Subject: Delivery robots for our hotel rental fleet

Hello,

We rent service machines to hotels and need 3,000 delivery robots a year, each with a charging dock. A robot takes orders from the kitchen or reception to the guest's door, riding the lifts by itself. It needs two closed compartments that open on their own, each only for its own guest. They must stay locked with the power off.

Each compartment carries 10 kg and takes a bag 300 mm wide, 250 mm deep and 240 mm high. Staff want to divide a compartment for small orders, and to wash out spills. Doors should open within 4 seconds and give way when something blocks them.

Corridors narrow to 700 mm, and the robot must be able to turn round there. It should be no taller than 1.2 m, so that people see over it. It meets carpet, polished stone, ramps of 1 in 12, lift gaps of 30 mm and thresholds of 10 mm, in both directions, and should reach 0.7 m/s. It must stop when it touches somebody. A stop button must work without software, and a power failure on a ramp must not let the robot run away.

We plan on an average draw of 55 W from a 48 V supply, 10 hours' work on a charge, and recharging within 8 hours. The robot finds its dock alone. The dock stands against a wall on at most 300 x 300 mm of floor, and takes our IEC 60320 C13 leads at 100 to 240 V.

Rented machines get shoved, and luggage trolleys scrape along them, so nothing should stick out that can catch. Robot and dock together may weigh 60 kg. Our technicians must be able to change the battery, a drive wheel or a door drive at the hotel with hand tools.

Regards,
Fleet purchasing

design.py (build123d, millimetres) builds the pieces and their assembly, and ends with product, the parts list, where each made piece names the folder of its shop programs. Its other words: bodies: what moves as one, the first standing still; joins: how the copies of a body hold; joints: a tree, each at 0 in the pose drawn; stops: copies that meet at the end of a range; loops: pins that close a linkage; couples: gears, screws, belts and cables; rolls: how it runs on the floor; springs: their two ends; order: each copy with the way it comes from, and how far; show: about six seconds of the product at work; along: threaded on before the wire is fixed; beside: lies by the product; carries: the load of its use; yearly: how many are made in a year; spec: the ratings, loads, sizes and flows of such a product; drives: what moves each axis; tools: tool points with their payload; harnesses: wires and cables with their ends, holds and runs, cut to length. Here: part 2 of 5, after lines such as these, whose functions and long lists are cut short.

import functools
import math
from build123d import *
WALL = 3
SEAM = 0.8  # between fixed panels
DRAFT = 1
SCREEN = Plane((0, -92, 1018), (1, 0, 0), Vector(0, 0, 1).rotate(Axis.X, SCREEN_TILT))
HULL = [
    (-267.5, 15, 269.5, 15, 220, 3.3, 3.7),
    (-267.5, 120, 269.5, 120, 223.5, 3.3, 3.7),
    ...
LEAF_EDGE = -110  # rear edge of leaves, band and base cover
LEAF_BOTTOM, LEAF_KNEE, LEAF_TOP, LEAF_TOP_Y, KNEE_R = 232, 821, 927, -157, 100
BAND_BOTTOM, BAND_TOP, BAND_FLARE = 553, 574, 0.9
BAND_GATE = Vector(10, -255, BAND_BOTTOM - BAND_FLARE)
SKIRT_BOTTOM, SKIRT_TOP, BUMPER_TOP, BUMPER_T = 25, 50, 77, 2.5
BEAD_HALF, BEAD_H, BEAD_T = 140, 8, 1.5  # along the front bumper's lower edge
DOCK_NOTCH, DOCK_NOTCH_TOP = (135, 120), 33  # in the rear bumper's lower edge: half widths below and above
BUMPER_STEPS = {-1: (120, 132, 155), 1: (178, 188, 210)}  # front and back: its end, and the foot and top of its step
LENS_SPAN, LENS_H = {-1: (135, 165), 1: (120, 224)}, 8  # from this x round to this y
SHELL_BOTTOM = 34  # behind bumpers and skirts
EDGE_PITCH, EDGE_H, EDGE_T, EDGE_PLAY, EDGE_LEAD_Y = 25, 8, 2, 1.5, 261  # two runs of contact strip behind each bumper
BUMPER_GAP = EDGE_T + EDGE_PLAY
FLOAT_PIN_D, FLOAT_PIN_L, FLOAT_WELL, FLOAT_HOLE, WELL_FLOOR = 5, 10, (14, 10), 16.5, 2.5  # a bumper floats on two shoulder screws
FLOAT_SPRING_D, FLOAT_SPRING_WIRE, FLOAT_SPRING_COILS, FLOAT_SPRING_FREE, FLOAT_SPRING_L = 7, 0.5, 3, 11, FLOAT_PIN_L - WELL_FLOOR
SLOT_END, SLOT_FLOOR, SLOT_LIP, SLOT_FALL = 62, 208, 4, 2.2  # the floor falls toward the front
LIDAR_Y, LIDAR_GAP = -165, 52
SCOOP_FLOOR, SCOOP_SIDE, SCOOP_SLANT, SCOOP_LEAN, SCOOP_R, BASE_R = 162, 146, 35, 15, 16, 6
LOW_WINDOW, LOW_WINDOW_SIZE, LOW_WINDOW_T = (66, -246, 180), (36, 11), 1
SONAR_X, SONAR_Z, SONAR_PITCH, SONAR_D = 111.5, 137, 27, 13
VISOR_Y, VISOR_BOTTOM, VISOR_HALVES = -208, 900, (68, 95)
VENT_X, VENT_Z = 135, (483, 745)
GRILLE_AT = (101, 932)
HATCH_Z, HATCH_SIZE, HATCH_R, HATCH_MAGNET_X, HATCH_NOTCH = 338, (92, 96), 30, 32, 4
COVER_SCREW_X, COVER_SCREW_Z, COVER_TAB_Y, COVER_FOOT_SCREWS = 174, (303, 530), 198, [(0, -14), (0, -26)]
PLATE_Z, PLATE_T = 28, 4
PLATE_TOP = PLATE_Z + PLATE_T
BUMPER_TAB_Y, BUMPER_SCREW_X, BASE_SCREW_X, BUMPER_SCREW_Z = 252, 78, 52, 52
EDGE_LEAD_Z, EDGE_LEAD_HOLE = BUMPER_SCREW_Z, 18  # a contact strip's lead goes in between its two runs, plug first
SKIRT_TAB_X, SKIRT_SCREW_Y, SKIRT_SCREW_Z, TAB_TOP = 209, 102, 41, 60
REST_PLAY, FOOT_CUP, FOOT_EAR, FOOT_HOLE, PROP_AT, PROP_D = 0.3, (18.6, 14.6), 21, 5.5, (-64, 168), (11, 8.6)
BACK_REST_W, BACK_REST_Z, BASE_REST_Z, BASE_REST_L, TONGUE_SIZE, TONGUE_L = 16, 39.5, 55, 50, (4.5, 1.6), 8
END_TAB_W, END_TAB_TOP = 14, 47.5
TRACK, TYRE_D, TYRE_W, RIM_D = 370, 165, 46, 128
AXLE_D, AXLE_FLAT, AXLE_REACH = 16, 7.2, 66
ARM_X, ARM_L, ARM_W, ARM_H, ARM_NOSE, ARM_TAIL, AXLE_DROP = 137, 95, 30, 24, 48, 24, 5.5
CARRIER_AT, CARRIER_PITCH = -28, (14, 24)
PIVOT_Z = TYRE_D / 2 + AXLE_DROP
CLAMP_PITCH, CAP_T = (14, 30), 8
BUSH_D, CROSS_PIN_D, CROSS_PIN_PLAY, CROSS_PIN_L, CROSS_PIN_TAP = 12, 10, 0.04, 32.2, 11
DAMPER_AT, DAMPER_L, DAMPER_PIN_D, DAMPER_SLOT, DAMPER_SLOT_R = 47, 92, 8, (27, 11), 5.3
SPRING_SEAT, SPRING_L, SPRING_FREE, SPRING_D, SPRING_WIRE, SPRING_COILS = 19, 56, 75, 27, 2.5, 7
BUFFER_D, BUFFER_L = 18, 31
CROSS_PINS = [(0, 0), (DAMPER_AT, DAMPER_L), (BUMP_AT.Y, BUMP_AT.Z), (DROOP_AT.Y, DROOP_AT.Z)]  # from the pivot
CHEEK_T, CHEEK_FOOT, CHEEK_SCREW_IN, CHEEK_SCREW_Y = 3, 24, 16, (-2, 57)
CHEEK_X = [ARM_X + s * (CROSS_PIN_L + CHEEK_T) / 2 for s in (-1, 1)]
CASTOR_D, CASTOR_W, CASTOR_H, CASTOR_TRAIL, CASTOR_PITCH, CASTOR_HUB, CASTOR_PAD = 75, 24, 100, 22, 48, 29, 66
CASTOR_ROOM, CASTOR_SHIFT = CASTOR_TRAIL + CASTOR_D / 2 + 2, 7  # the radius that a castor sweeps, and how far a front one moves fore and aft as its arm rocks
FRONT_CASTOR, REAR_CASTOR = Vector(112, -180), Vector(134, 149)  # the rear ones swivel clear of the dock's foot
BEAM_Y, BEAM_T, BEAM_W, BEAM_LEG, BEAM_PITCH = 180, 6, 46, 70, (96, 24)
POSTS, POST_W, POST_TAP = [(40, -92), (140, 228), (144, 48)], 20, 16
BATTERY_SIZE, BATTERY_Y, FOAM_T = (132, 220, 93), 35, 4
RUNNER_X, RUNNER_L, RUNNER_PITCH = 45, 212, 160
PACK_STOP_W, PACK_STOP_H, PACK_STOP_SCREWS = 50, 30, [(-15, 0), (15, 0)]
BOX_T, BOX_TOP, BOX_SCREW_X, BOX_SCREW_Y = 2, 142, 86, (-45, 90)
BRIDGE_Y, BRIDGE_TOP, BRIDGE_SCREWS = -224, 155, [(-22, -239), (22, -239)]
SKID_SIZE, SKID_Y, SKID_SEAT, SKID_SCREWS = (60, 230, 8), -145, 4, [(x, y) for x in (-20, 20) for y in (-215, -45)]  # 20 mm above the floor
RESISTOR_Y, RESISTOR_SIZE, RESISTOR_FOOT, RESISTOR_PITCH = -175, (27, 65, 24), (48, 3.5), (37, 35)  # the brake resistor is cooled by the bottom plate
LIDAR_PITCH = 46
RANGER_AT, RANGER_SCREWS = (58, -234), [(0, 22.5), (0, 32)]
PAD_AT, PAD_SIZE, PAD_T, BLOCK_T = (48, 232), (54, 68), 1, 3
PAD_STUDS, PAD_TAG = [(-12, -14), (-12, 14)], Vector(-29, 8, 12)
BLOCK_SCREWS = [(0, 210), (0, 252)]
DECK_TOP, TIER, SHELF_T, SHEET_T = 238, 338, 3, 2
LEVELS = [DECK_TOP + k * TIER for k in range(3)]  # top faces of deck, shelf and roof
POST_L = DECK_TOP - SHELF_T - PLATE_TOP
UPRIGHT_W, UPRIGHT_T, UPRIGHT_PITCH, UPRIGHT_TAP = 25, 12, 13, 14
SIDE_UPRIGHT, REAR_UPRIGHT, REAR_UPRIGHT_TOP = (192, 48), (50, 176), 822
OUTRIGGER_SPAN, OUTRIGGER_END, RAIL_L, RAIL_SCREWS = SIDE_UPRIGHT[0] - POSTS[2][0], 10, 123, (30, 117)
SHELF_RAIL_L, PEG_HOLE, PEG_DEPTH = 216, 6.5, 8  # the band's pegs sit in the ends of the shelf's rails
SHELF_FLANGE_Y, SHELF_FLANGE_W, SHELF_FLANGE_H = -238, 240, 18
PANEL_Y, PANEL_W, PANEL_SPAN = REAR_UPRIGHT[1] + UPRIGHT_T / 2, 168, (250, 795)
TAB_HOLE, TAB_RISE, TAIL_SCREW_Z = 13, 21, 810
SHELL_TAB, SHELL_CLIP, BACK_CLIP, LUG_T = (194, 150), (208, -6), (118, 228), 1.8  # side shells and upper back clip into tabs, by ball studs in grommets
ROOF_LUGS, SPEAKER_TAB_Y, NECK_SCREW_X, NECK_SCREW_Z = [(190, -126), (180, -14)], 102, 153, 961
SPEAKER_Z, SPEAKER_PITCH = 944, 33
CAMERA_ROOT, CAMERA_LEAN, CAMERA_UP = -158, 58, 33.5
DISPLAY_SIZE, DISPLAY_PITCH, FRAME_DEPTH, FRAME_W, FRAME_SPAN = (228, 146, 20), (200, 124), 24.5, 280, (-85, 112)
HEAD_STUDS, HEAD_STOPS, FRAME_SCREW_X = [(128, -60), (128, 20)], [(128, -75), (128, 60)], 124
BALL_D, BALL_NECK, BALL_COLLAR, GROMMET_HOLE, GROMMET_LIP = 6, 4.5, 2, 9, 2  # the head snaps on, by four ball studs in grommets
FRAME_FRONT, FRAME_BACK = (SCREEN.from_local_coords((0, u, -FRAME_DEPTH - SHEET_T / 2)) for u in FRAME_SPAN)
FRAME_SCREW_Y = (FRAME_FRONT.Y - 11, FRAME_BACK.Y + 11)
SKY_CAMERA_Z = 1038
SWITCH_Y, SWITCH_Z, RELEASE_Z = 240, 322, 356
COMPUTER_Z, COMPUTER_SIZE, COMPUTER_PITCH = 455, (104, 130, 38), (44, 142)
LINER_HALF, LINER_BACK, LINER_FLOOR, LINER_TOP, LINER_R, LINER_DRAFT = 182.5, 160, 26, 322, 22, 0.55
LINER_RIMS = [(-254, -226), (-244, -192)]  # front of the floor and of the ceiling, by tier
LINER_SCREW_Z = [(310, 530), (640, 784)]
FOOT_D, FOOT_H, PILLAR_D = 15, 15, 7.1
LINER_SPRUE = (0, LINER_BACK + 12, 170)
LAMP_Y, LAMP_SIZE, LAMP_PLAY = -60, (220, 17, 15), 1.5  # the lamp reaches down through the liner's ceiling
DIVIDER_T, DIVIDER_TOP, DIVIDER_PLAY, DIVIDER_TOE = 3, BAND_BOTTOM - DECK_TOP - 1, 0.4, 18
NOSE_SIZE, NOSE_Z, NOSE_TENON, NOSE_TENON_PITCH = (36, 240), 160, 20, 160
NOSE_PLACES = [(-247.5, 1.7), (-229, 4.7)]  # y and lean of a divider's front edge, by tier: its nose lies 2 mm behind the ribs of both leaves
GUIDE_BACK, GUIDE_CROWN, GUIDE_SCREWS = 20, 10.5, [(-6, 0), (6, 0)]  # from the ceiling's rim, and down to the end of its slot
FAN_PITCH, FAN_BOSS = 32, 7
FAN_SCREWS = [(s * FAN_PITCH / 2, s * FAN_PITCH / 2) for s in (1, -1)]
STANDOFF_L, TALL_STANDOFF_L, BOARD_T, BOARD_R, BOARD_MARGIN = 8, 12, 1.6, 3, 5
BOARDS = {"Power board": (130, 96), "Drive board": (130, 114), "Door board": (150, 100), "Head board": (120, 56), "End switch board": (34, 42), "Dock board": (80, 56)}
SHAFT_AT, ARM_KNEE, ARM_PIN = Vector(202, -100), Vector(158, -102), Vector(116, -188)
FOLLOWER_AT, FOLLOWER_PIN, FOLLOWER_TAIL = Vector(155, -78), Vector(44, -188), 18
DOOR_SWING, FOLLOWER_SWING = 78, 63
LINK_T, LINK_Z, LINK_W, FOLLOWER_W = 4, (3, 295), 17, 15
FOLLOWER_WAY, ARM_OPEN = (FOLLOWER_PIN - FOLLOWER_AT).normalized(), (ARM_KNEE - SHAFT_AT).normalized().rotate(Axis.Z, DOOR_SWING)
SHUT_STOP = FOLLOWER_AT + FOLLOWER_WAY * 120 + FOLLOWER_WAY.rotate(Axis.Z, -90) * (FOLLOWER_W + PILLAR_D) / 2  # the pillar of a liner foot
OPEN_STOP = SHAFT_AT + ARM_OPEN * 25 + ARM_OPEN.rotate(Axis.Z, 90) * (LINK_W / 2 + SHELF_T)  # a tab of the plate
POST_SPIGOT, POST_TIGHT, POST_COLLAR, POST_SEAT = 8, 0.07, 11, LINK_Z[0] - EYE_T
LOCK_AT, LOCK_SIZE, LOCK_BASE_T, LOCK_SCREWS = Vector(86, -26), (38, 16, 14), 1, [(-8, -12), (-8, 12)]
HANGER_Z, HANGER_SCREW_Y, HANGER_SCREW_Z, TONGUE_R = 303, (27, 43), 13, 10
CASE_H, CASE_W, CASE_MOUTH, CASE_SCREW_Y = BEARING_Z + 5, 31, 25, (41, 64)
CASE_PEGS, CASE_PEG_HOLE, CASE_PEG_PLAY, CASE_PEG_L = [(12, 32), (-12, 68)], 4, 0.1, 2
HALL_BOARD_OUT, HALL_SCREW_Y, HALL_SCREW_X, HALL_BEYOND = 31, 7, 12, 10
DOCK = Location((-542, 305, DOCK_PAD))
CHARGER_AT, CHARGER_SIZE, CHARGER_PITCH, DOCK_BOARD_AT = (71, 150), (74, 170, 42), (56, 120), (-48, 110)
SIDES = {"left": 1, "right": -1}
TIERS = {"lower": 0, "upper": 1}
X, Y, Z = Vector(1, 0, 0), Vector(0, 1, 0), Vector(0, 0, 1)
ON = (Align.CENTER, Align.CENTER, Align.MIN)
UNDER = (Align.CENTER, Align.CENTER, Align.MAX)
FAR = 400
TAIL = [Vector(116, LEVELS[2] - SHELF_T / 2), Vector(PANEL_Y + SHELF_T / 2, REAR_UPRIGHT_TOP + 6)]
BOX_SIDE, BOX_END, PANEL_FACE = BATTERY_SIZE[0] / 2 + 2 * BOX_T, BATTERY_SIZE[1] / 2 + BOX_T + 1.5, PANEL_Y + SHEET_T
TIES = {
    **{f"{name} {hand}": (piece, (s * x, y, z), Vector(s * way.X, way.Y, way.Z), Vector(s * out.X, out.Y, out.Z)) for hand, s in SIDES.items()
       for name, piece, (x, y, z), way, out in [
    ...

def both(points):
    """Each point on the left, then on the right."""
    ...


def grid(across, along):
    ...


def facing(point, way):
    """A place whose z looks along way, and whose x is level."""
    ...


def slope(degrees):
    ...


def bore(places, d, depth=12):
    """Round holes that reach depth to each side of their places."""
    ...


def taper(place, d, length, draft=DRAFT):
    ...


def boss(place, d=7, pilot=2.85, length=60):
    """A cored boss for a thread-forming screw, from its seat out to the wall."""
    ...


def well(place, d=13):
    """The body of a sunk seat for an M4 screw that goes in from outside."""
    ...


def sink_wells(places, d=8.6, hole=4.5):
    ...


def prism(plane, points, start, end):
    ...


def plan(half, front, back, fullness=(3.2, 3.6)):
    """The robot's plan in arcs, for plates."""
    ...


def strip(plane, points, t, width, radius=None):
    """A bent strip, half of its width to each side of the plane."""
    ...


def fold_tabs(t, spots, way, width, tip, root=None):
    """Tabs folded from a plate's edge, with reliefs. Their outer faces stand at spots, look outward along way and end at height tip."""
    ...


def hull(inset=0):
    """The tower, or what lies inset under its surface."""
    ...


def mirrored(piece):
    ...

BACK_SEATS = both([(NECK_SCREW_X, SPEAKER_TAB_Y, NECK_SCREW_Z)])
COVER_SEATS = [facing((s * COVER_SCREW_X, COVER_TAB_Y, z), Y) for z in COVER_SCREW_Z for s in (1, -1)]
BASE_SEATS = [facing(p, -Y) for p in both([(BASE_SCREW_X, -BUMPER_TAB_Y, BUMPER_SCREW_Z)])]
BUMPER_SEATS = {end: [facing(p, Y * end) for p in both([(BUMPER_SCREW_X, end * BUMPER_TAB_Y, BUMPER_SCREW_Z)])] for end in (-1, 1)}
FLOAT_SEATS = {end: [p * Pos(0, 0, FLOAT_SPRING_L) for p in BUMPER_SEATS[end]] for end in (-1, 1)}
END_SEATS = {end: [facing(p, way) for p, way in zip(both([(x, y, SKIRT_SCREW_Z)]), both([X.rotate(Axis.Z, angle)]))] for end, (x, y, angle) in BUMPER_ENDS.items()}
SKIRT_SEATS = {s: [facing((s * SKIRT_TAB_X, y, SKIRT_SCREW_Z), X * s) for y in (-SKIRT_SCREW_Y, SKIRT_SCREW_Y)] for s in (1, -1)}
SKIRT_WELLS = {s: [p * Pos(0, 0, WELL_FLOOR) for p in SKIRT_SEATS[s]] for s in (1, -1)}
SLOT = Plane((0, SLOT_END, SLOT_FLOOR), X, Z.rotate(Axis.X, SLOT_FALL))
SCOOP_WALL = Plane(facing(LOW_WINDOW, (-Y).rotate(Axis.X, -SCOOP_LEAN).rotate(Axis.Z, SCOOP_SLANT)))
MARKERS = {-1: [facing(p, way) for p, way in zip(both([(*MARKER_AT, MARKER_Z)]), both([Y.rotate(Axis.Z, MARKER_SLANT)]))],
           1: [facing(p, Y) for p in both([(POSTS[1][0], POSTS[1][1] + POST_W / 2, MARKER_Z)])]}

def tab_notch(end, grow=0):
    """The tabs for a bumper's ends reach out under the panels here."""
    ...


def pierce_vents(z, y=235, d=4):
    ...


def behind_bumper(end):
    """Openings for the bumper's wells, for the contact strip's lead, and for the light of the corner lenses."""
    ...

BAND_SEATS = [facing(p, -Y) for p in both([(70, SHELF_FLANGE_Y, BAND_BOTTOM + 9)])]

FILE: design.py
def make_band():
    pegs = [boss(facing(p, -Y), 6) for p in both([(SIDE_UPRIGHT[0], RAIL_ROOT - SHELF_RAIL_L + PEG_DEPTH, RAIL_Z[0])])]
    with BuildPart() as band:
        with BuildSketch(Plane.YZ):
            rim = [(-FAR, 0), (LEAF_EDGE - 90, 0), (LEAF_EDGE, BAND_FLARE)]  # drafted along the sides
            Polygon(*[(y, BAND_BOTTOM - z) for y, z in rim], *[(y, BAND_TOP + z) for y, z in rim[::-1]], align=None)
        extrude(amount=FAR, both=True)
        add(hull(), mode=Mode.INTERSECT)
        add(hull(WALL).cut(*map(boss, BAND_SEATS), *pegs), mode=Mode.SUBTRACT)
        with Locations(BAND_GATE):  # stub of the gate
            Box(5.2, 2.2, 2, align=ON)
    return band.part


def make_visor():
    (low, high), height = VISOR_HALVES, LEAF_TOP - VISOR_BOTTOM
    with BuildPart() as visor:
        with BuildSketch() as outline:
            Polygon((-low - 2, -3), (low + 2, -3), (high + 3, height), (-high - 3, height), align=None)
            fillet(outline.vertices(), 1)
        extrude(amount=SHEET_T)
    return visor.part


def scoops(grow):
    """The hollows before the two slanted windows."""
    corner = Vector(SCOOP_SIDE, -245, SCOOP_FLOOR)
    room = Solid.make_box(FAR, FAR, 120, Plane((2, -FAR - 100, 120)))
    for wall in (SCOOP_WALL, Plane(corner, z_dir=SLOT.z_dir), Plane(corner, z_dir=(-0.5, -0.55, 0.67))):
        room = room.split(wall.offset(-grow))
    hollow = room.vertices().sort_by_distance(corner)[0]
    room = room.fillet(SCOOP_R + grow, [e for e in room.edges() if e.distance_to(hollow) < 0.01])
    return room, room.mirror(Plane.YZ)


def base(inset):
    """The base up to the floor of the lidar's slot, and above that two walls that leave the lidar 270 degrees."""
    nose, apex, end = HULL[0][0] + inset - 1, LIDAR_Y + inset * math.sqrt(2), SLOT_END - 4 + inset
    with BuildPart() as body:
        add(prism(Plane.YZ, [(nose, SHELL_BOTTOM - inset), (end, SHELL_BOTTOM - inset), (end, FAR), (nose, FAR)], -FAR, FAR))
        split(bisect_by=SLOT.offset(-inset), keep=Keep.BOTTOM)
        add(scoops(inset), mode=Mode.SUBTRACT)
        floor = body.faces().filter_by(GeomType.PLANE).sort_by_distance(SLOT.origin - Y * 100)[0]
        fillet([e for e in floor.edges() if nose + 1 < e.center().Y < LIDAR_Y], SCOOP_R - inset)
        add(hull(inset), mode=Mode.INTERSECT)
        wall = body.faces().filter_by(GeomType.BSPLINE).filter_by(lambda f: f.area > 10000)
        fillet([e for e in wall.edges() if e.center().Z > SONAR_Z and e.center().Y < end - 1], BASE_R - inset)
        add(prism(Plane.XY, [(0, apex), (end - apex, end), (apex - end, end)], SCOOP_FLOOR, LEAF_BOTTOM - 0.5 + inset))
    return body.part


def behind_leaves(grow):
    """Here only the slot's floor goes on, over the side shells."""
    return Solid.make_box(2 * FAR, FAR, FAR, Plane((-FAR, LEAF_EDGE - grow, 0))).split(SLOT.offset(grow - SLOT_LIP), Keep.BOTTOM)


def base_rests():
    """Two level ribs, which end as tongues between the plate's tabs and the side shells."""
    rim, (width, thickness) = Plane((SKIRT_TAB_X + REST_PLAY, LEAF_EDGE, BASE_REST_Z), X, Y), TONGUE_SIZE
    with BuildPart() as rests:
        with BuildSketch(rim):
            Rectangle(width, thickness, align=(Align.MIN, Align.CENTER))
        extrude(amount=TONGUE_L, taper=0.6)
        tip = rests.faces().sort_by(Axis.Y)[-1]
        chamfer(tip.edges().sort_by(Axis.X)[0], width / 2, TONGUE_L / 2, reference=tip)
        with BuildSketch(rim):
            Rectangle(2 * width, thickness, align=(Align.MIN, Align.CENTER))
        extrude(amount=-BASE_REST_L, taper=-0.6)
        add(hull(WALL / 2), mode=Mode.INTERSECT)
        mirror(about=Plane.YZ)
    return rests.part


def make_base_cover():
    with BuildPart() as cover:
        add(base(0))
        lamp_seats = [taper(p * Rot(180, 0, 0), 21, 2.5, 45) for p in MARKERS[-1]]
        add(base(WALL).cut(*map(well, BASE_SEATS), *lamp_seats), mode=Mode.SUBTRACT)
        add(behind_leaves(0), mode=Mode.SUBTRACT)
        add(tab_notch(-1), mode=Mode.SUBTRACT)
        add(base_rests())
        with BuildSketch(Plane.XY.offset(SLOT_FLOOR - 25)), Locations((0, LIDAR_Y)):  # slides round the lidar
            Circle(LIDAR_GAP / 2)
            Polygon((-LIDAR_GAP / 2, 0), (LIDAR_GAP / 2, 0), (LIDAR_GAP / 2 + 2, 100), (-LIDAR_GAP / 2 - 2, 100), align=None)
        extrude(amount=80, mode=Mode.SUBTRACT)
        sink_wells(BASE_SEATS)
        bore([facing((x + s * SONAR_PITCH / 2, -255, SONAR_Z), Y) for x in (SONAR_X, -SONAR_X) for s in (1, -1)], SONAR_D + 1.5, 20)
        with BuildSketch(*[facing(p, Y) for p in both([LOW_WINDOW])]):
            SlotOverall(LOW_WINDOW_SIZE[0] - 13, LOW_WINDOW_SIZE[1] - 5)
        extrude(amount=16, both=True, mode=Mode.SUBTRACT)
        behind_bumper(-1)
    return cover.part


def make_low_window():
    with BuildPart() as window:
        with BuildSketch():
            SlotOverall(*LOW_WINDOW_SIZE)
        extrude(amount=LOW_WINDOW_T)
    return window.part


def lens_room(end, grow=0):
    near, far = LENS_SPAN[end]
    outline = [(near + 10 - grow, BUMPER_TOP - LENS_H - grow), (FAR, BUMPER_TOP - LENS_H - grow), (FAR, BUMPER_TOP + grow), (near - grow, BUMPER_TOP + grow),
               (near - grow, BUMPER_TOP - 2 - grow)]
    return prism(Plane.XZ, outline, end * (grow - far), -end * FAR)


def bumper_bead():
    with BuildPart() as bead:
        with BuildSketch(facing((0, -230, SKIRT_BOTTOM), -Y)):
            SlotOverall(2 * BEAD_HALF + 4, 2 * BEAD_H + 4)
        extrude(amount=50, taper=3)
        add(hull(-BUMPER_GAP - BUMPER_T - BEAD_T), mode=Mode.INTERSECT)
    return bead.part


def bumper(end, drilled=True):
    """Only its ends are screwed down. Between them it floats, and two springs hold it clear of its contact strip, which takes 10 N to close."""
    start, foot, top = (end * y for y in BUMPER_STEPS[end])
    with BuildPart() as piece:
        add(hull(-BUMPER_GAP - BUMPER_T))
        if end < 0:
            add(bumper_bead())
        else:
            half = [(DOCK_NOTCH[0], 0), (DOCK_NOTCH[0], SKIRT_BOTTOM), (DOCK_NOTCH[1], DOCK_NOTCH_TOP)]
            add(prism(Plane.XZ, half + both(half)[:2:-1], -FAR, 0), mode=Mode.SUBTRACT)
        add(prism(Plane.YZ, [(start, SKIRT_BOTTOM), (start, SKIRT_TOP), (foot, SKIRT_TOP), (top, BUMPER_TOP), (end * FAR, BUMPER_TOP),
                             (end * FAR, SKIRT_BOTTOM)], -FAR, FAR), mode=Mode.INTERSECT)
        add(hull(-BUMPER_GAP).cut(*[well(p, FLOAT_WELL[0]) for p in FLOAT_SEATS[end]]), mode=Mode.SUBTRACT)
        sink_wells(FLOAT_SEATS[end], FLOAT_WELL[1], FLOAT_PIN_D + 0.5)
        if drilled:
            bore(END_SEATS[end], 5, 5)
        add([lens_room(end, 0.1), lens_room(end, 0.1).mirror(Plane.YZ)], mode=Mode.SUBTRACT)
    return piece.part


def make_front_bumper():
    return bumper(-1)


def make_rear_bumper():
    return bumper(1)


def make_bumper_spring():
    """As fitted, with 2.7 N."""
    return tube(FLOAT_SPRING_D, FLOAT_SPRING_D - 2 * FLOAT_SPRING_WIRE, FLOAT_SPRING_L)


def contact_strip(end):
    """Two runs on one lead, above and below the bumper's wells. They go round both corners, as far as the bumper is high."""
    with BuildPart() as edge:
        with BuildSketch(facing((0, end * BUMPER_STEPS[end][2], BUMPER_SCREW_Z), Y * end)):
            with GridLocations(0, EDGE_PITCH, 1, 2):
                Rectangle(2 * FAR, EDGE_H)
            Rectangle(EDGE_H, EDGE_PITCH)
        extrude(amount=FAR)
        add(hull(-EDGE_T), mode=Mode.INTERSECT)
        add(hull(-0.1).cut(taper(facing((0, end * EDGE_LEAD_Y, EDGE_LEAD_Z), Y * end), 6, 20)), mode=Mode.SUBTRACT)
    return edge.part


@functools.cache
def lens(end):
    with BuildPart() as piece:
        add(lens_room(end))
        add(hull(-BUMPER_GAP - BUMPER_T), mode=Mode.INTERSECT)
        add(hull(-BUMPER_GAP), mode=Mode.SUBTRACT)
    return piece.part


def make_front_left_lens():
    return lens(-1)


def make_front_right_lens():
    return mirrored(lens(-1))


def make_rear_left_lens():
    return lens(1)


def make_rear_right_lens():
    return mirrored(lens(1))


@functools.cache
def make_left_skirt():
    front, back = SEAM - BUMPER_STEPS[-1][0], BUMPER_STEPS[1][0] - SEAM
    with BuildPart() as skirt:
        with BuildSketch(Plane.YZ):
            Polygon((front, SKIRT_BOTTOM), (back, SKIRT_BOTTOM), (back, SKIRT_TOP), (front, SKIRT_TOP), align=None)
        extrude(amount=FAR)
        add(hull(-BUMPER_GAP - BUMPER_T), mode=Mode.INTERSECT)
        add(hull(WALL - BUMPER_GAP - BUMPER_T).cut(*map(well, SKIRT_WELLS[1])), mode=Mode.SUBTRACT)
        sink_wells(SKIRT_WELLS[1])
    return skirt.part


def make_right_skirt():
    return mirrored(make_left_skirt())


# ================================================================ chassis
BOTTOM_PLATE = Pos(0, 0, PLATE_Z)
PLATES = [Pos(0, 0, z - SHELF_T) for z in LEVELS]
BATTERY_BOX = Pos(0, BATTERY_Y, BOX_TOP - BOX_T)
BRIDGE = Pos(0, LIDAR_Y, BRIDGE_TOP - SHEET_T)
PANEL = facing((0, PANEL_Y, 0), Y)
SCREEN_FRAME = SCREEN.location * Pos(0, 0, -FRAME_DEPTH - SHEET_T)
SWITCH_BRACKET = facing((0, SWITCH_Y - SHEET_T, DECK_TOP), Y)
CAMERA = Pos(0, CAMERA_ROOT, LEVELS[2] - SHELF_T / 2) * Rot(180 - CAMERA_LEAN, 0, 0) * Pos(0, CAMERA_UP, SHELF_T / 2)
SKY_CAMERA = facing((0, FRAME_BACK.Y + SHEET_T / 2, SKY_CAMERA_Z), Y)
COMPUTER = PANEL * Pos(0, COMPUTER_Z, SHEET_T)
SPEAKERS = [facing((s * GRILLE_AT[0], SPEAKER_TAB_Y, SPEAKER_Z), Y) for s in (1, -1)]
SONARS = [facing((s * SONAR_X, BRIDGE_Y - SHEET_T, SONAR_Z), -Y) for s in (1, -1)]
RANGERS = [Pos(s * RANGER_AT[0], RANGER_AT[1], BRIDGE_TOP) * Rot(0, 0, s * SCOOP_SLANT) for s in (1, -1)]
CASTORS = [Pos(x, y, CASTOR_H) for x, y, _ in both([FRONT_CASTOR, REAR_CASTOR])]
BEAM = Pos(0, BEAM_Y, PLATE_TOP)
CARRIER_SCREWS = [(x, CARRIER_AT + y) for x, y in grid(*CARRIER_PITCH)]
RESISTOR = Pos(0, RESISTOR_Y, PLATE_TOP)
BOX_SCREWS = both([(BOX_SCREW_X, y) for y in BOX_SCREW_Y])
RUNNER_SCREWS = [(x, BATTERY_Y + y) for x, y in grid(2 * RUNNER_X, RUNNER_PITCH)]
PADS = [Pos(x, y, PLATE_Z - BLOCK_T - PAD_T) * Rot(0, 0, turn) for (x, y), turn in zip(both([PAD_AT]), (0, 180))]
PAD_SEATS = [p * Pos(stud) for p in PADS for stud in PAD_STUDS]
SIDE_UPRIGHT_SCREWS = both([(SIDE_UPRIGHT[0], SIDE_UPRIGHT[1] + s * UPRIGHT_PITCH / 2) for s in (-1, 1)])
REAR_UPRIGHT_SCREWS = both([(REAR_UPRIGHT[0] + s * UPRIGHT_PITCH / 2, REAR_UPRIGHT[1]) for s in (-1, 1)])
RAIL_ROOT = SIDE_UPRIGHT[1] - UPRIGHT_W / 2
RAIL_TOP_SCREWS = both([(SIDE_UPRIGHT[0], RAIL_ROOT - along) for along in RAIL_SCREWS])
SHELF_SEATS = [facing((s * (SIDE_UPRIGHT[0] - UPRIGHT_T / 2), SIDE_UPRIGHT[1], LEVELS[1] + TAB_HOLE), X * s)
               for s in (1, -1)] + [facing((s * REAR_UPRIGHT[0], REAR_UPRIGHT[1] - UPRIGHT_T / 2, LEVELS[1] + TAB_HOLE), Y) for s in (1, -1)]
COVER_BRACKETS = [Pos(p) for p in both([(COVER_SCREW_X, COVER_TAB_Y, DECK_TOP)])]
SWITCH_SCREWS = both([(28, SWITCH_Y + 10)])
FRAME_SCREWS = both([(FRAME_SCREW_X, y) for y in FRAME_SCREW_Y])
DOCK_BACK = facing((0, -SHEET_T, 0), -Y)


def handed(point, side, z=0):
    return Vector(side * point.X, point.Y, z)


def end_switch_place(tier, side):
    """The board lies over the middle of the arc that the follower's tail sweeps."""
    way = handed((FOLLOWER_AT - FOLLOWER_PIN).normalized().rotate(Axis.Z, FOLLOWER_SWING / 2), side)
    return Plane(handed(FOLLOWER_AT, side, LEVELS[tier] - SHELF_T + TALL_STANDOFF_L) + way * HALL_BOARD_OUT, way.cross(Z), Z).location


def lock_place(tier, side):
    """Its x runs the way the bolt shoots."""
    at = FOLLOWER_AT + FOLLOWER_WAY * LOCK_AT.X + Z.cross(FOLLOWER_WAY) * LOCK_AT.Y
    return Plane(handed(at, side, LEVELS[tier]), handed(FOLLOWER_WAY, side), Z).location


DOORS = [(f"{level} {hand}", tier, side) for level, tier in TIERS.items() for hand, side in SIDES.items()]
BOARD_PLACES = {
    "Power board": [BATTERY_BOX * Pos(0, 59, STANDOFF_L)],
    "Drive board": [BATTERY_BOX * Pos(0, -50, STANDOFF_L)],
    "Door board": [PANEL * Pos(0, 712, STANDOFF_L)],
    "Head board": [PLATES[2] * Pos(0, 70, STANDOFF_L)],
    "End switch board": [end_switch_place(tier, side) for _, tier, side in DOORS],
    "Dock board": [DOCK * DOCK_BACK * Pos(*DOCK_BOARD_AT, STANDOFF_L - SHEET_T)],
}


def board_holes(name):
    return both([(HALL_SCREW_X, HALL_SCREW_Y)]) if name == "End switch board" else grid(*(size - 2 * BOARD_MARGIN for size in BOARDS[name]))


def board_seats(name, which=slice(None)):
    return [place * Pos(p) for place in BOARD_PLACES[name][which] for p in board_holes(name)]


def within(place, places):
    return [place.inverse() * p for p in places]


def around(places, points):
    return [place * Pos(p) for place in places for p in points]


def tie_slots(name, place, t):
    for piece, spot, way, out in TIES.values():
        if piece == name:
            with BuildSketch(place.inverse() * Plane(Vector(spot), way, out).location) as slots, GridLocations(0, 10, 1, 2):
                SlotOverall(8, 3.5)
            extrude(slots.sketch, -t, mode=Mode.SUBTRACT)


def window(place, width, height, radius=4, depth=6):
    with BuildSketch(place) as opening:
        RectangleRounded(width, height, radius)
    extrude(opening.sketch, depth, both=True, mode=Mode.SUBTRACT)


def make_bottom_plate():
    ends = END_SEATS[-1] + END_SEATS[1]
    with BuildPart() as plate:
        with BuildSketch():
            add(plan(216, 261, 264, (3.2, 3.8)))
            with Locations(*both([(TRACK / 2 + 13, 0)])):
                RectangleRounded(80, TYRE_D - 9, 8, mode=Mode.SUBTRACT)
            with Locations(*both([(ARM_X + 10, 0)])):  # for a key on the axle caps
                RectangleRounded(50, 50, 6, mode=Mode.SUBTRACT)
            with Locations(*both([REAR_CASTOR])):
                Circle(CASTOR_ROOM, mode=Mode.SUBTRACT)
            with Locations(*both([FRONT_CASTOR])):
                SlotCenterToCenter(2 * CASTOR_SHIFT, 2 * CASTOR_ROOM, rotation=90, mode=Mode.SUBTRACT)
            with Locations(*both([FRONT_CASTOR + Vector(55, -70)])):  # the front openings run out to the corners
                Rectangle(154, 170, mode=Mode.SUBTRACT)
            with Locations(*both([(PAD_AT[0] + (PAD_STUDS[0][0] + PAD_TAG.X) / 2, PAD_AT[1])])):  # the pads' studs and tags are live
                RectangleRounded(30, 42, 4, mode=Mode.SUBTRACT)
        extrude(amount=PLATE_T)
        for p in ends:
            fold_tabs(PLATE_T, [(p.position.X, p.position.Y)], Plane(p).z_dir, END_TAB_W, END_TAB_TOP - PLATE_Z, 16)
        for spot, width in ((((BUMPER_SCREW_X + BASE_SCREW_X) / 2, -BUMPER_TAB_Y), 42), ((BUMPER_SCREW_X, BUMPER_TAB_Y), 20)):
            fold_tabs(PLATE_T, both([spot]), Y, width, TAB_TOP - PLATE_Z)
        fold_tabs(PLATE_T, grid(2 * SKIRT_TAB_X, 2 * SKIRT_SCREW_Y), X, 18, TAB_TOP - PLATE_Z)
        bore(within(BOTTOM_PLATE, BASE_SEATS + BUMPER_SEATS[-1] + BUMPER_SEATS[1] + SKIRT_SEATS[1] + SKIRT_SEATS[-1] + ends), 4, 5)
        bore(BRIDGE_SCREWS + SKID_SCREWS + within(BOTTOM_PLATE, around([RESISTOR], grid(*RESISTOR_PITCH))), 4)
        bore(BLOCK_SCREWS, 3)
        bore(BOX_SCREWS, 4.5)
        bore(both(POSTS) + within(BOTTOM_PLATE, around([BEAM], grid(*BEAM_PITCH))), 6.6)
        bore(CHEEK_SCREWS + RUNNER_SCREWS, 5.5)
    return plate.part


CHEEK_SCREWS = both([(x - CHEEK_SCREW_IN, y - ARM_L) for x in CHEEK_X for y in CHEEK_SCREW_Y])


def make_castor_beam():
    """It runs from one rear castor to the other, so that a knock bends no plate."""
    rise, pad, r, edge = CASTOR_H - PLATE_TOP, REAR_CASTOR - Y * BEAM_Y, CASTOR_PAD / 2, BEAM_W / 2
    root = BEAM_LEG + 4 * BEAM_T
    with BuildPart() as beam:
        half = [(root, rise + BEAM_T / 2), (BEAM_LEG, rise + BEAM_T / 2), (BEAM_LEG, BEAM_T / 2)]
        add(strip(Plane.XZ, half + both(half)[:2:-1], BEAM_T, BEAM_W, BEAM_T))
        with BuildSketch(Plane.XY.offset(rise)) as pads:
            Polygon((root, edge), (root, -edge), pad + Vector(-r, -r), pad + Vector(r, -r), pad + Vector(r, r), (pad.X, edge), align=None)
            fillet(pads.vertices().filter_by(lambda v: v.X > root + 1), 4)
            mirror(about=Plane.YZ)
        extrude(amount=BEAM_T)
        bore(grid(*BEAM_PITCH) + PACK_STOP_SCREWS + both([pad + Vector(x, y, rise) for x, y in grid(CASTOR_PITCH, CASTOR_PITCH)]), 6)
    return beam.part


def make_castor_carrier():
    """It lies on a swing arm's nose and carries the front castor. Drawn about the left pivot; the right one is turned over."""
    pad, r, half = FRONT_CASTOR - Vector(ARM_X, -ARM_L), CASTOR_PAD / 2, ARM_W / 2
    tail = CARRIER_AT + CARRIER_PITCH[1] / 2 + 8
    with BuildPart() as carrier:
        with BuildSketch() as outline:
            Polygon(pad + Vector(-r, -r), pad + Vector(r, -r), (half, pad.Y + r), (half, tail), (-half, tail), (-half, tail - 14), pad + Vector(-r, r), align=None)
            fillet(outline.vertices(), 4)
        extrude(amount=BEAM_T / 2, both=True)
        bore([pad + Vector(p) for p in grid(CASTOR_PITCH, CASTOR_PITCH)], 6)
        bore(CARRIER_SCREWS, 6.6)
    return carrier.part


@functools.cache
def make_left_cheek():
    """Drawn flat about the pivot: x runs aft, y up."""
    floor, back = PLATE_TOP - PIVOT_Z, ARM_L - 12
    with BuildPart() as cheek:
        with BuildSketch() as outline:
            Polygon((-14, floor + 8), (back, floor + 8), (back, 42), (DAMPER_AT + 10, DAMPER_L + 11), (DAMPER_AT - 12, DAMPER_L + 11), (-14, 12), align=None)
            fillet(outline.vertices().sort_by(Axis.Y)[2:], 8)
        extrude(amount=CHEEK_T / 2, both=True)
        add(strip(Plane.YZ.offset((back - 14) / 2), [(floor + 9, 0), (floor + CHEEK_T / 2, 0), (floor + CHEEK_T / 2, -CHEEK_FOOT)], CHEEK_T, back + 14, CHEEK_T))
        bore(CROSS_PINS, 6.6, 2)
        bore([facing((y, floor, -CHEEK_SCREW_IN), Y) for y in CHEEK_SCREW_Y], 6.4)
    return cheek.part


def make_right_cheek():
    return mirrored(make_left_cheek())

def make_swing_arm():
    with BuildPart() as arm:
        with Locations((0, -ARM_NOSE)):
            Box(ARM_W, ARM_NOSE + ARM_L + ARM_TAIL, ARM_H, align=(Align.CENTER, Align.MIN, Align.CENTER))
        bore([facing((0, 0, 0), X)], BUSH_D, ARM_W)
        chamfer(arm.edges().filter_by(GeomType.CIRCLE), 0.5)
        bore([facing((0, DAMPER_AT, 0), X)], DAMPER_PIN_D, ARM_W)
        bore([facing((0, ARM_L, -AXLE_DROP), X)], AXLE_D, ARM_W)
        with Locations((0, ARM_L, -AXLE_DROP)):
            Box(ARM_W, AXLE_D, ARM_H, align=UNDER, mode=Mode.SUBTRACT)
        with BuildSketch(), Locations((0, DAMPER_AT)):
            RectangleRounded(*DAMPER_SLOT, DAMPER_SLOT_R, rotation=90)
        extrude(amount=ARM_H, both=True, mode=Mode.SUBTRACT)
        bore(around([Pos(0, ARM_L)], grid(*CLAMP_PITCH)) + CARRIER_SCREWS, 6, ARM_H)
    return arm.part


def make_axle_cap():
    """It bears on the axle's flat and stands clear of the arm. Its four screws are tightened crosswise, to 3 N m over their patch's running torque."""
    with BuildPart() as cap:
        with BuildSketch():
            RectangleRounded(ARM_W, CLAMP_PITCH[1] + 18, 4)
        extrude(amount=CAP_T)
        bore(grid(*CLAMP_PITCH), 6.6)
    return cap.part


def make_cross_pin():
    with BuildPart() as pin:
        Cylinder((CROSS_PIN_D - CROSS_PIN_PLAY) / 2, CROSS_PIN_L)
        chamfer(pin.edges().filter_by(GeomType.CIRCLE), 0.4)
        Hole(2.5)
        bore([(0, 0, s * CROSS_PIN_L / 2) for s in (1, -1)], 6, CROSS_PIN_TAP)
    return pin.part


def tube(outside, inside, length, start=0):
    with BuildPart() as ring:
        with BuildSketch(Plane.XY.offset(start)):
            Circle(outside / 2)
            Circle(inside / 2, mode=Mode.SUBTRACT)
        extrude(amount=length)
    return ring.part


def turned(profile):
    with BuildPart() as body:
        with BuildSketch(Plane.XZ):
            Polygon(*profile, align=None)
        revolve(axis=Axis.Z)
    return body.part


def make_stop_sleeve():
    return tube(BUFFER_D, CROSS_PIN_D, BUFFER_L, -BUFFER_L / 2)


def make_spring():
    """As fitted. Its preload of 74 N shifts weight from the castors to the tyre, and keeps the damper's eyes from rattling."""
    return tube(SPRING_D, SPRING_D - 2 * SPRING_WIRE, SPRING_L)


def make_battery_box():
    side, end, floor = BOX_SIDE - BOX_T / 2, BOX_END - BOX_T / 2, PLATE_TOP - BOX_TOP + 1.5 * BOX_T
    with BuildPart() as box:
        half = [(BOX_SCREW_X + 7, floor), (side, floor), (side, BOX_T / 2)]
        add(strip(Plane.XZ, half + both(half)[:2:-1], BOX_T, BATTERY_SIZE[1] - 8))
        add(strip(Plane.YZ, [(-end, -30), (-end, BOX_T / 2), (end, BOX_T / 2), (end, 26)], BOX_T, 120))
        with Locations((0, BOX_SCREW_Y[1] + 10 - BATTERY_Y, floor)):  # room for the rear castors
            Box(FAR, FAR, 24, align=(Align.CENTER, Align.MIN, Align.CENTER), mode=Mode.SUBTRACT)
        bore([(x, y - BATTERY_Y, floor) for x, y in BOX_SCREWS], 5.4)
        bore(within(BATTERY_BOX, board_seats("Power board") + board_seats("Drive board")), 4.2)
        tie_slots("Battery box", BATTERY_BOX, BOX_T)
    return box.part


def make_battery_runner():
    with BuildPart() as bar:
        Box(UPRIGHT_W, UPRIGHT_T, RUNNER_L)
        bore([facing((0, 0, s * RUNNER_PITCH / 2), Y) for s in (1, -1)], 5)
    return bar.part


def make_battery_stop():
    """It stands on the castor beam."""
    middle = SHELF_T / 2
    face = BATTERY_Y + BATTERY_SIZE[1] / 2 + 0.5 + middle - BEAM_Y
    with BuildPart() as stop:
        add(strip(Plane.YZ, [(10, middle), (face, middle), (face, PACK_STOP_H)], SHELF_T, PACK_STOP_W))
        fillet(stop.edges().filter_by(GeomType.LINE).filter_by(lambda e: e.length < 4), 4)
        bore(PACK_STOP_SCREWS, 6.6)
    return stop.part


def make_battery_pad():
    """4 mm of foam, squeezed to 3."""
    with BuildPart() as pad:
        with BuildSketch():
            RectangleRounded(90, 180, 8)
        extrude(amount=FOAM_T)
    return pad.part


def make_sensor_bridge():
    web, floor = BRIDGE_Y - LIDAR_Y - SHEET_T / 2, PLATE_TOP - BRIDGE_TOP + 1.5 * SHEET_T
    with BuildPart() as bridge:
        add(strip(Plane.YZ, [(32, SHEET_T / 2), (web, SHEET_T / 2), (web, -40)], SHEET_T, 164))
        add(strip(Plane.YZ, [(web, -40), (web, floor), (web - 24, floor)], SHEET_T, 70))
        with BuildSketch(facing((0, web, SONAR_Z - BRIDGE_TOP - 1), Y)):  # wings for the ultrasonic pairs
            RectangleRounded(2 * SONAR_X + 52, 24, 3)
        extrude(amount=SHEET_T / 2, both=True)
        bore(grid(LIDAR_PITCH, LIDAR_PITCH) + within(BRIDGE, around(SONARS, both([(19, 0)])) + around(RANGERS, RANGER_SCREWS)), 3.4, 3)
        for sonar in within(BRIDGE, SONARS):
            window(sonar, 18, 10, 2)
        bore(within(BRIDGE, [Pos(*p, PLATE_TOP) for p in BRIDGE_SCREWS]), 4.5)
        bore(within(BRIDGE, [facing((0, BRIDGE_Y, EDGE_LEAD_Z), Y)]), EDGE_LEAD_HOLE, 4)
        tie_slots("Sensor bridge", BRIDGE, SHEET_T)
    return bridge.part


def make_post():
    """Slot profile 20 x 20, tapped M6 at both ends."""
    with BuildPart() as post:
        with BuildSketch():
            RectangleRounded(POST_W, POST_W, 1.5)
            with PolarLocations(0, 4):
                Polygon((11, -3), (11, 3), (8.2, 3), (8.2, 5), (7, 5), (4.8, 2.8), (4.8, -2.8), (7, -5), (8.2, -5), (8.2, -3), align=None, mode=Mode.SUBTRACT)
            Circle(2.5, mode=Mode.SUBTRACT)
        extrude(amount=POST_L)
        bore([(0, 0, 0), (0, 0, POST_L)], 6, POST_TAP)
    return post.part


def make_skid():
    """It lies under the bottom plate, stiffens its front and catches a robot that is shoved forward. Four screws hold it; the other holes clear the tips of screws above."""
    with BuildPart() as skid:
        with Locations((0, SKID_Y)):
            Box(*SKID_SIZE, align=UNDER)
        chamfer(skid.edges().filter_by(Axis.X).group_by(Axis.Z)[0], 4)
        bore(BRIDGE_SCREWS + around([Pos(0, RESISTOR_Y)], grid(*RESISTOR_PITCH)), 6)
        bore(SKID_SCREWS, 4.5)
        bore([(*p, -SKID_SIZE[2]) for p in SKID_SCREWS], 8.6, SKID_SIZE[2] - SKID_SEAT)
    return skid.part


def make_contact_block():
    with BuildPart() as block:
        with BuildSketch():
            RectangleRounded(2 * PAD_AT[0] + PAD_SIZE[0] + 4, PAD_SIZE[1], 3)
        extrude(amount=BLOCK_T)
        bore(within(Pos(0, PAD_AT[1], PLATE_Z), PAD_SEATS) + [Pos(x, y - PAD_AT[1]) for x, y in BLOCK_SCREWS], 3.4)
        for s in (1, -1):
            window(Pos(s * (PAD_AT[0] + PAD_TAG.X), s * PAD_TAG.Y), 5, 8, 1)
    return block.part


def make_charging_pad():
    """Its two studs are clinched in flush."""
    with BuildPart() as pad:
        with BuildSketch():
            RectangleRounded(*PAD_SIZE, 3)
        extrude(amount=PAD_T)
        add(strip(Plane.XZ.offset(-PAD_TAG.Y), [(0, PAD_T / 2), (PAD_TAG.X, PAD_T / 2), (PAD_TAG.X, PAD_TAG.Z)], PAD_T, 5))  # solder tag
        bore(PAD_STUDS, 3)
    return pad.part


# ================================================================ upper frame
LINER_FEET = both([(SHUT_STOP.X, SHUT_STOP.Y), (70, -25), (70, 95)]) + [(0, -205)]


def tier_holes(tier):
    """What deck and shelf share: the door drives' fixings and stops, the liner's feet and the side shells' tabs."""
    bore(both([(SHAFT_AT.X, SHAFT_AT.Y + y) for y in CASE_SCREW_Y]), 3.9)
    bore([(s * SHAFT_AT.X + x, SHAFT_AT.Y + y) for s in (1, -1) for x, y in CASE_PEGS], CASE_PEG_HOLE)
    bore(both([SHAFT_AT]), 8)  # for the clutch's screw
    bore(both([FOLLOWER_AT]), POST_SPIGOT)
    bore(within(PLATES[tier], around([lock_place(tier, side) for side in (1, -1)], LOCK_SCREWS)), 4.2)
    bore(within(PLATES[tier], board_seats("End switch board", slice(2 * tier, 2 * tier + 2))), 4.2, 13)
    bore(LINER_FEET, PILLAR_D)
    for side in SIDES.values():
        fold_tabs(SHELF_T, [handed(OPEN_STOP, side)], handed(Z.cross(ARM_OPEN), side), 20, 17)
    for spot, way, d in ((SHELL_TAB, Y, 5.4), (SHELL_CLIP, X, GROMMET_HOLE)):
        fold_tabs(SHELF_T, both([spot]), way, 15, SHELF_T + TAB_RISE)
        bore([facing(p, way) for p in both([(*spot, SHELF_T + TAB_HOLE)])], d, 4)


def make_deck():
    with BuildPart() as deck:
        extrude(plan(220, 259, 260), SHELF_T, Z)
        tier_holes(0)
        bore(both(POSTS), 6.6)
        bore(SIDE_UPRIGHT_SCREWS + REAR_UPRIGHT_SCREWS, 5.5)
        bore(SWITCH_SCREWS + within(PLATES[0], around(COVER_BRACKETS, COVER_FOOT_SCREWS)), 3)
        window(Pos(0, 207), 96, 38, 10)  # cable way
        tie_slots("Deck", PLATES[0], SHELF_T)
    return deck.part


def make_cover_bracket():
    middle, hole = SHELF_T / 2, COVER_SCREW_Z[0] - DECK_TOP
    with BuildPart() as bracket:
        add(strip(Plane.YZ, [(COVER_FOOT_SCREWS[1][1] - 8, middle), (-middle, middle), (-middle, hole + 9)], SHELF_T, 18))
        fillet(bracket.edges().filter_by(GeomType.LINE).filter_by(lambda e: e.length < 4), 4)
        bore(COVER_FOOT_SCREWS, 3.4)
        bore([facing((0, 0, hole), Y)], 5.4)
    return bracket.part


def make_shelf():
    with BuildPart() as shelf:
        extrude(plan(223, 249, 249, (3.3, 3.7)), SHELF_T, Z)
        tier_holes(1)
        fold_tabs(SHELF_T, both([(SIDE_UPRIGHT[0] - UPRIGHT_T / 2, SIDE_UPRIGHT[1])]), X, UPRIGHT_W, SHELF_T + TAB_RISE)
        fold_tabs(SHELF_T, [(0, REAR_UPRIGHT[1] - UPRIGHT_T / 2)], Y, PANEL_W + 16, SHELF_T + TAB_RISE)
        fold_tabs(SHELF_T, both([BACK_CLIP]), Y, 18, SHELF_T + TAB_RISE)
        fold_tabs(SHELF_T, both([(COVER_SCREW_X, COVER_TAB_Y)]), Y, 18, COVER_SCREW_Z[1] - LEVELS[1] - 6)
        fold_tabs(SHELF_T, [(0, SHELF_FLANGE_Y)], Y, SHELF_FLANGE_W, -SHELF_FLANGE_H)
        bore(within(PLATES[1], SHELF_SEATS), 6.4, 4)
        bore(within(PLATES[1], COVER_SEATS[2:]), 5.4, 4)
        bore(within(PLATES[1], BAND_SEATS), 3.9, 4)
        bore([facing(p, Y) for p in both([(*BACK_CLIP, SHELF_T + TAB_HOLE)])], GROMMET_HOLE, 4)
        bore(RAIL_TOP_SCREWS, 5.5)
        tie_slots("Shelf", PLATES[1], SHELF_T)
    return shelf.part


def make_roof():
    middle, floor = SHELF_T / 2, LEVELS[2] - SHELF_T
    with BuildPart() as roof:
        with BuildSketch() as outline:
            half = [(120, -202), (165, -180), (197, -140), (212, -108), (212, -90), (198, -70), (198, 60), (172, 108)]
            Polygon(*half, *both(half)[:7:-1], align=None)
            fillet(outline.vertices(), 10)
            with Locations((0, CAMERA_ROOT + 8)):
                Rectangle(100, 80, align=(Align.CENTER, Align.MAX), mode=Mode.SUBTRACT)
        extrude(amount=SHELF_T)
        tip = Vector(CAMERA_ROOT, middle) + Vector(CAMERA_UP + 12, 0).rotate(Axis.Z, 180 - CAMERA_LEAN)
        add(strip(Plane.YZ, [(CAMERA_ROOT + 10, middle), (CAMERA_ROOT, middle), tip], SHELF_T, 70))
        add(strip(Plane.YZ, [(100, middle), *[(p.X, p.Y - floor) for p in TAIL], (TAIL[1].X, TAIL_SCREW_Z - 10 - floor)], SHELF_T, 128))
        fold_tabs(SHELF_T, both([(61, VISOR_Y + 0.5 + SHEET_T)]), Y, 16, -15)
        fold_tabs(SHELF_T, both([(118, SPEAKER_TAB_Y)]), Y, 84, SPEAKER_Z + 24 - floor)
        bore(both(ROOF_LUGS), 5.4)
        bore(within(PLATES[2], board_seats("Head board")), 4.2)
        bore(within(PLATES[2], [facing(p, Y) for p in BACK_SEATS]), 3.9, 4)
        bore(within(PLATES[2], SPEAKERS), 30, 4)
        bore(within(PLATES[2], around(SPEAKERS, grid(SPEAKER_PITCH, SPEAKER_PITCH))), 3, 4)
        bore(within(PLATES[2], around([CAMERA], both([(22.5, 0)]))), 3.4, 4)
        bore([facing(p, Y) for p in both([(REAR_UPRIGHT[0], PANEL_Y, TAIL_SCREW_Z - floor)])], 5.5)
        bore(FRAME_SCREWS, 4.5)
        bore(RAIL_TOP_SCREWS, 5.5)
        tie_slots("Roof", PLATES[2], SHELF_T)
    return roof.part


BAR_END = both([(UPRIGHT_PITCH / 2, 0, 0)])
UPRIGHT_FOOT = DECK_TOP + UPRIGHT_T
RAIL_Z = [z - SHELF_T - UPRIGHT_W / 2 for z in LEVELS[1:]]


def flat_bar(length, blind, through=()):
    """Flat bar with blind holes tapped M5, and with holes across it: height, way and size."""
    with BuildPart() as bar:
        Box(UPRIGHT_W, UPRIGHT_T, length, align=ON)
        bore(blind, 5, UPRIGHT_TAP)
        bore(blind, 4.2, UPRIGHT_TAP + 3)
        for z, way, d in through:
            bore([facing((0, 0, z), way)], d, UPRIGHT_W)
    return bar.part


def make_side_upright():
    rails = [(z + x - UPRIGHT_FOOT, X, 5.5) for z in RAIL_Z for x, *_ in BAR_END]
    return flat_bar(LEVELS[2] - SHELF_T - UPRIGHT_FOOT, BAR_END, [(LEVELS[1] + TAB_HOLE - UPRIGHT_FOOT, Y, 5.5), *rails])


def make_rear_upright():
    liners = [(z - DECK_TOP, Y, 3.9) for pair in LINER_SCREW_Z for z in pair]
    return flat_bar(REAR_UPRIGHT_TOP - DECK_TOP, BAR_END, [(TIER + TAB_HOLE, Y, 5.5), (TAIL_SCREW_Z - DECK_TOP, Y, 5), *liners])


HANGER_HOLES = [(LEVELS[0] + HANGER_Z + HANGER_SCREW_Z - RAIL_Z[0], 0, RAIL_ROOT - SHAFT_AT.Y - y) for y in HANGER_SCREW_Y]


def rail(length):
    """It reaches forward from a side upright, and carries a door shaft's top bearing."""
    with BuildPart() as bar:
        add(flat_bar(length, BAR_END + [facing((UPRIGHT_W / 2, 0, along), X) for along in RAIL_SCREWS]))
        bore([facing(p, Y) for p in HANGER_HOLES], 4)
    return bar.part


def make_rail():
    return rail(RAIL_L)


def make_shelf_rail():
    with BuildPart() as bar:
        add(rail(SHELF_RAIL_L))
        bore([(0, 0, SHELF_RAIL_L)], PEG_HOLE, PEG_DEPTH + 3)
    return bar.part


def make_outrigger():
    """It leads a side upright's load past the wheel into a post."""
    with BuildPart() as bar:
        with Locations((UPRIGHT_T / 2, 0)):
            Box(UPRIGHT_T / 2 + OUTRIGGER_SPAN + OUTRIGGER_END, UPRIGHT_W, UPRIGHT_T, align=(Align.MAX, Align.CENTER, Align.MIN))
        bore([(0, y) for y, *_ in BAR_END], 5.5, UPRIGHT_W)
        bore([(-OUTRIGGER_SPAN, 0)], 6.6, UPRIGHT_W)
    return bar.part


def make_rear_panel():
    with BuildPart() as panel:
        with BuildSketch(), Locations((0, sum(PANEL_SPAN) / 2)):
            RectangleRounded(PANEL_W, PANEL_SPAN[1] - PANEL_SPAN[0], 6)
        extrude(amount=SHEET_T)
        bore(both([(REAR_UPRIGHT[0], z) for pair in LINER_SCREW_Z for z in pair]), 3.9)
        bore(both([(REAR_UPRIGHT[0], LEVELS[1] + TAB_HOLE)]), 5.5)
        bore(within(PANEL, board_seats("Door board")), 4.2)
        bore(within(PANEL, around([COMPUTER], grid(*COMPUTER_PITCH))), 4.2)
        tie_slots("Rear panel", PANEL, SHEET_T)
    return panel.part


def make_switch_bracket():
    with BuildPart() as bracket:
        add(strip(Plane.YZ, [(HATCH_Z + HATCH_SIZE[1] / 2 - DECK_TOP, SHEET_T / 2), (SHEET_T / 2, SHEET_T / 2), (SHEET_T / 2, 20)], SHEET_T, HATCH_SIZE[0]))
        fillet(bracket.edges().filter_by(Axis.Z).group_by(Axis.Y)[-1], 8)
        with Locations((0, SWITCH_Z - DECK_TOP)):
            Box(19.2, 13, 10, mode=Mode.SUBTRACT)  # rocker switch 21 x 15
        bore([(0, RELEASE_Z - DECK_TOP)], 12.2)
        bore(within(SWITCH_BRACKET, [Pos(*p, DECK_TOP) for p in SWITCH_SCREWS]), 3.4, 4)
        tie_slots("Switch bracket", SWITCH_BRACKET, SHEET_T)
    return bracket.part


def make_screen_frame():
    floor, back = LEVELS[2] + SHEET_T / 2, SCREEN_FRAME.inverse()
    with BuildPart() as frame:
        add(strip(Plane(back * Plane.YZ.location), [(FRAME_FRONT.Y - 18, floor), (FRAME_FRONT.Y, floor), (FRAME_FRONT.Y, FRAME_FRONT.Z), (FRAME_BACK.Y, FRAME_BACK.Z),
                (FRAME_BACK.Y, floor), (FRAME_BACK.Y + 18, floor)], SHEET_T, FRAME_W))
        window(Location(), 176, 104, 8)
        window(back * facing((0, FRAME_FRONT.Y, floor), Y), 2 * FRAME_SCREW_X - 32, 56, 6, 22)
        window(back * facing((0, FRAME_BACK.Y, floor), Y), 2 * FRAME_SCREW_X - 32, 206, 10, 22)
        bore(grid(*DISPLAY_PITCH) + within(SCREEN_FRAME, around([SKY_CAMERA], both([(12, 0)]))), 3.4, 3)
        bore(both(HEAD_STUDS), GROMMET_HOLE, 3)
        bore(within(SCREEN_FRAME, [Pos(*p, floor) for p in FRAME_SCREWS]), 5.4, 3)
    return frame.part


# ================================================================ bays, about their tier's plate
CEILING = Plane((0, LINER_BACK, LINER_TOP), X, Z.rotate(Axis.X, -2 * LINER_DRAFT)).location * Pos(0, -LINER_BACK, -WALL)
GUIDE_SEATS = [CEILING * Pos(0, rim + GUIDE_BACK) for _, rim in LINER_RIMS]


def bay(tier, inset):
    """The tub: its floor is level, its sides and ceiling open toward the front."""
    reach, draft = LINER_BACK + 300, slope(LINER_DRAFT)
    with BuildPart() as tub:
        for y, grow in ((LINER_BACK - inset, 0), (LINER_BACK - reach, reach * draft)):
            with BuildSketch(facing((0, y, LINER_FLOOR + inset), Y)):
                Rectangle(2 * (LINER_HALF - inset + grow), LINER_TOP - LINER_FLOOR + 2 * (grow - inset), align=(Align.CENTER, Align.MIN))
        loft(ruled=True)
        if tier:  # under the neck
            split(bisect_by=Plane((0, LINER_BACK, 240), z_dir=Y.rotate(Axis.X, 33)).offset(-inset), keep=Keep.BOTTOM)
        fillet(tub.edges().filter_by(lambda e: e.center().Y > -200), LINER_R - inset)
    return tub.part


def liner_rim(tier, more=0):
    """The liner ends just behind the leaves, and leans back as they do."""
    low, high = LINER_RIMS[tier]
    lean = Vector(0, (high - low) / TIER, 1)
    p = [Vector(x, low + y, 0) - lean * more for x, y in ((-192, 76), (-160, 36), (-110, 9), (0, 0), (110, 9), (160, 36), (192, 76))]
    sides = Wire.make_polygon([p[-1], p[-1] + X * 50, p[-1] + Vector(50, FAR), p[0] + Vector(-50, FAR), p[0] - X * 50, p[0]], close=False).edges()
    return Solid.extrude(Face(Wire([*(Edge.make_three_point_arc(*p[k:k + 3]) for k in (0, 2, 4)), *sides])), lean * (TIER + 2 * more))


def arm_slot(grow):
    """The hangers' tongues reach through this, and the upper door arms and head links swing in it."""
    low, high, end = LINK_Z[1] - 3 - grow, HANGER_Z + SHEET_T + 3 + grow, FOLLOWER_AT.Y + TONGUE_R + 4 + grow
    return prism(Plane.YZ, [(end, low), (end, high), (end - 200, high + 4), (end - 200, low)], -FAR, FAR)


def lamp_port(height=50):
    grow = LAMP_PLAY + height * slope(DRAFT)
    with BuildPart() as port:
        with BuildSketch(CEILING * Pos(0, LAMP_Y, height)):
            RectangleRounded(LAMP_SIZE[0] + 2 * grow, LAMP_SIZE[1] + 2 * grow, 1 + grow)
        extrude(amount=-height - 1, taper=DRAFT)
    return port.part


def divider_edge(tier, z):
    """A point of the divider's front edge."""
    y, lean = NOSE_PLACES[tier]
    return y + (z - NOSE_Z) * slope(lean), z


def toe_notch(tier, grow=0):
    """It takes the divider's toe, in the rim of the liner's floor."""
    end, half = divider_edge(tier, LINER_FLOOR)[0] + DIVIDER_TOE + 1 + grow, DIVIDER_T / 2 + DIVIDER_PLAY + grow
    return prism(Plane.XY, [(half, end), (-half, end), (-half - 0.5, end - 40), (half + 0.5, end - 40)], LINER_FLOOR - 1, LINER_FLOOR + WALL + 1)


def fan_places(tier):
    return [facing(p, Y) for p in both([(VENT_X, LINER_BACK + FAN_BOSS, VENT_Z[tier])])]


def liner(tier, drilled=True):
    level = Pos(0, 0, LEVELS[tier])
    seats = [facing(p, -Y) for p in both([(REAR_UPRIGHT[0], REAR_UPRIGHT[1] - UPRIGHT_T / 2, z - LEVELS[tier]) for z in LINER_SCREW_Z[tier]])]
    with BuildPart() as guides:  # two ribs that take the divider
        for y, gap, thick in ((LINER_BACK, DIVIDER_T / 2 + 0.1, 3), (LINER_BACK - 90, DIVIDER_T / 2 + 0.95, 1.3)):
            with BuildSketch(Plane.XZ.offset(-y)), Locations((gap, 0)):
                Rectangle(thick, TIER, align=Align.MIN)
        loft(ruled=True)
        corner = [(LINER_BACK - 13, 236), (LINER_BACK - 60, LINER_TOP - 13)] if tier else [(LINER_BACK - 13, LINER_TOP - 20), (LINER_BACK - 20, LINER_TOP - 13)]
        add(prism(Plane.YZ, [(0, LINER_FLOOR + 4), (LINER_BACK - 20, LINER_FLOOR + 13), (LINER_BACK - 13, LINER_FLOOR + 20), *corner, (0, LINER_TOP - 4)], -9, 9),
            mode=Mode.SUBTRACT)
        mirror(about=Plane.YZ)
    with BuildPart() as tub:
        add(bay(tier, 0))
        add(bay(tier, WALL).cut(guides.part), mode=Mode.SUBTRACT)
        add(liner_rim(tier), mode=Mode.INTERSECT)
        add([boss(p, length=11) for p in seats])
        add(taper(facing(LINER_SPRUE, -Y), 4.2, 13, 1.5))  # stub of the sprue
        add([boss(p * Rot(180, 0, 0), 6, 2.35, FAN_BOSS + 1) for p in within(level, around(fan_places(tier), FAN_SCREWS))])
        pierce_vents(VENT_Z[tier] - LEVELS[tier], LINER_BACK, 5.5)
        add([arm_slot(0), lamp_port(), toe_notch(tier)], mode=Mode.SUBTRACT)
        if drilled:
            bore(around([GUIDE_SEATS[tier]], GUIDE_SCREWS), 3.4, 5)
    return tub.part


def make_lower_liner():
    return liner(0)


def make_upper_liner():
    return liner(1)


def divider(tier):
    """It fills the bay's section. Toe and guide hold its front edge sideways, and its nose lies behind both leaves: either of them keeps it in."""
    floor, back, toe = LINER_FLOOR + WALL, LINER_BACK - WALL, divider_edge(tier, LINER_FLOOR)
    corner = [(back, 238), (back - 50, DIVIDER_TOP)] if tier else [(back, DIVIDER_TOP)]
    with BuildPart() as sheet:
        with BuildSketch() as outline:
            Polygon(toe, (toe[0] + DIVIDER_TOE, LINER_FLOOR), (toe[0] + DIVIDER_TOE, floor), (back, floor), *corner, divider_edge(tier, DIVIDER_TOP), align=None)
            fillet(outline.vertices().filter_by(lambda v: v.X > 0 or v.Y > NOSE_Z), LINER_R)
            with Locations(Pos(divider_edge(tier, NOSE_Z)) * Rot(0, 0, -NOSE_PLACES[tier][1])), GridLocations(0, NOSE_TENON_PITCH, 1, 2):
                Rectangle(2 * DIVIDER_T, NOSE_TENON)
        extrude(amount=DIVIDER_T / 2, both=True)
    return sheet.part


def make_lower_divider():
    return divider(0)


def make_upper_divider():
    return divider(1)
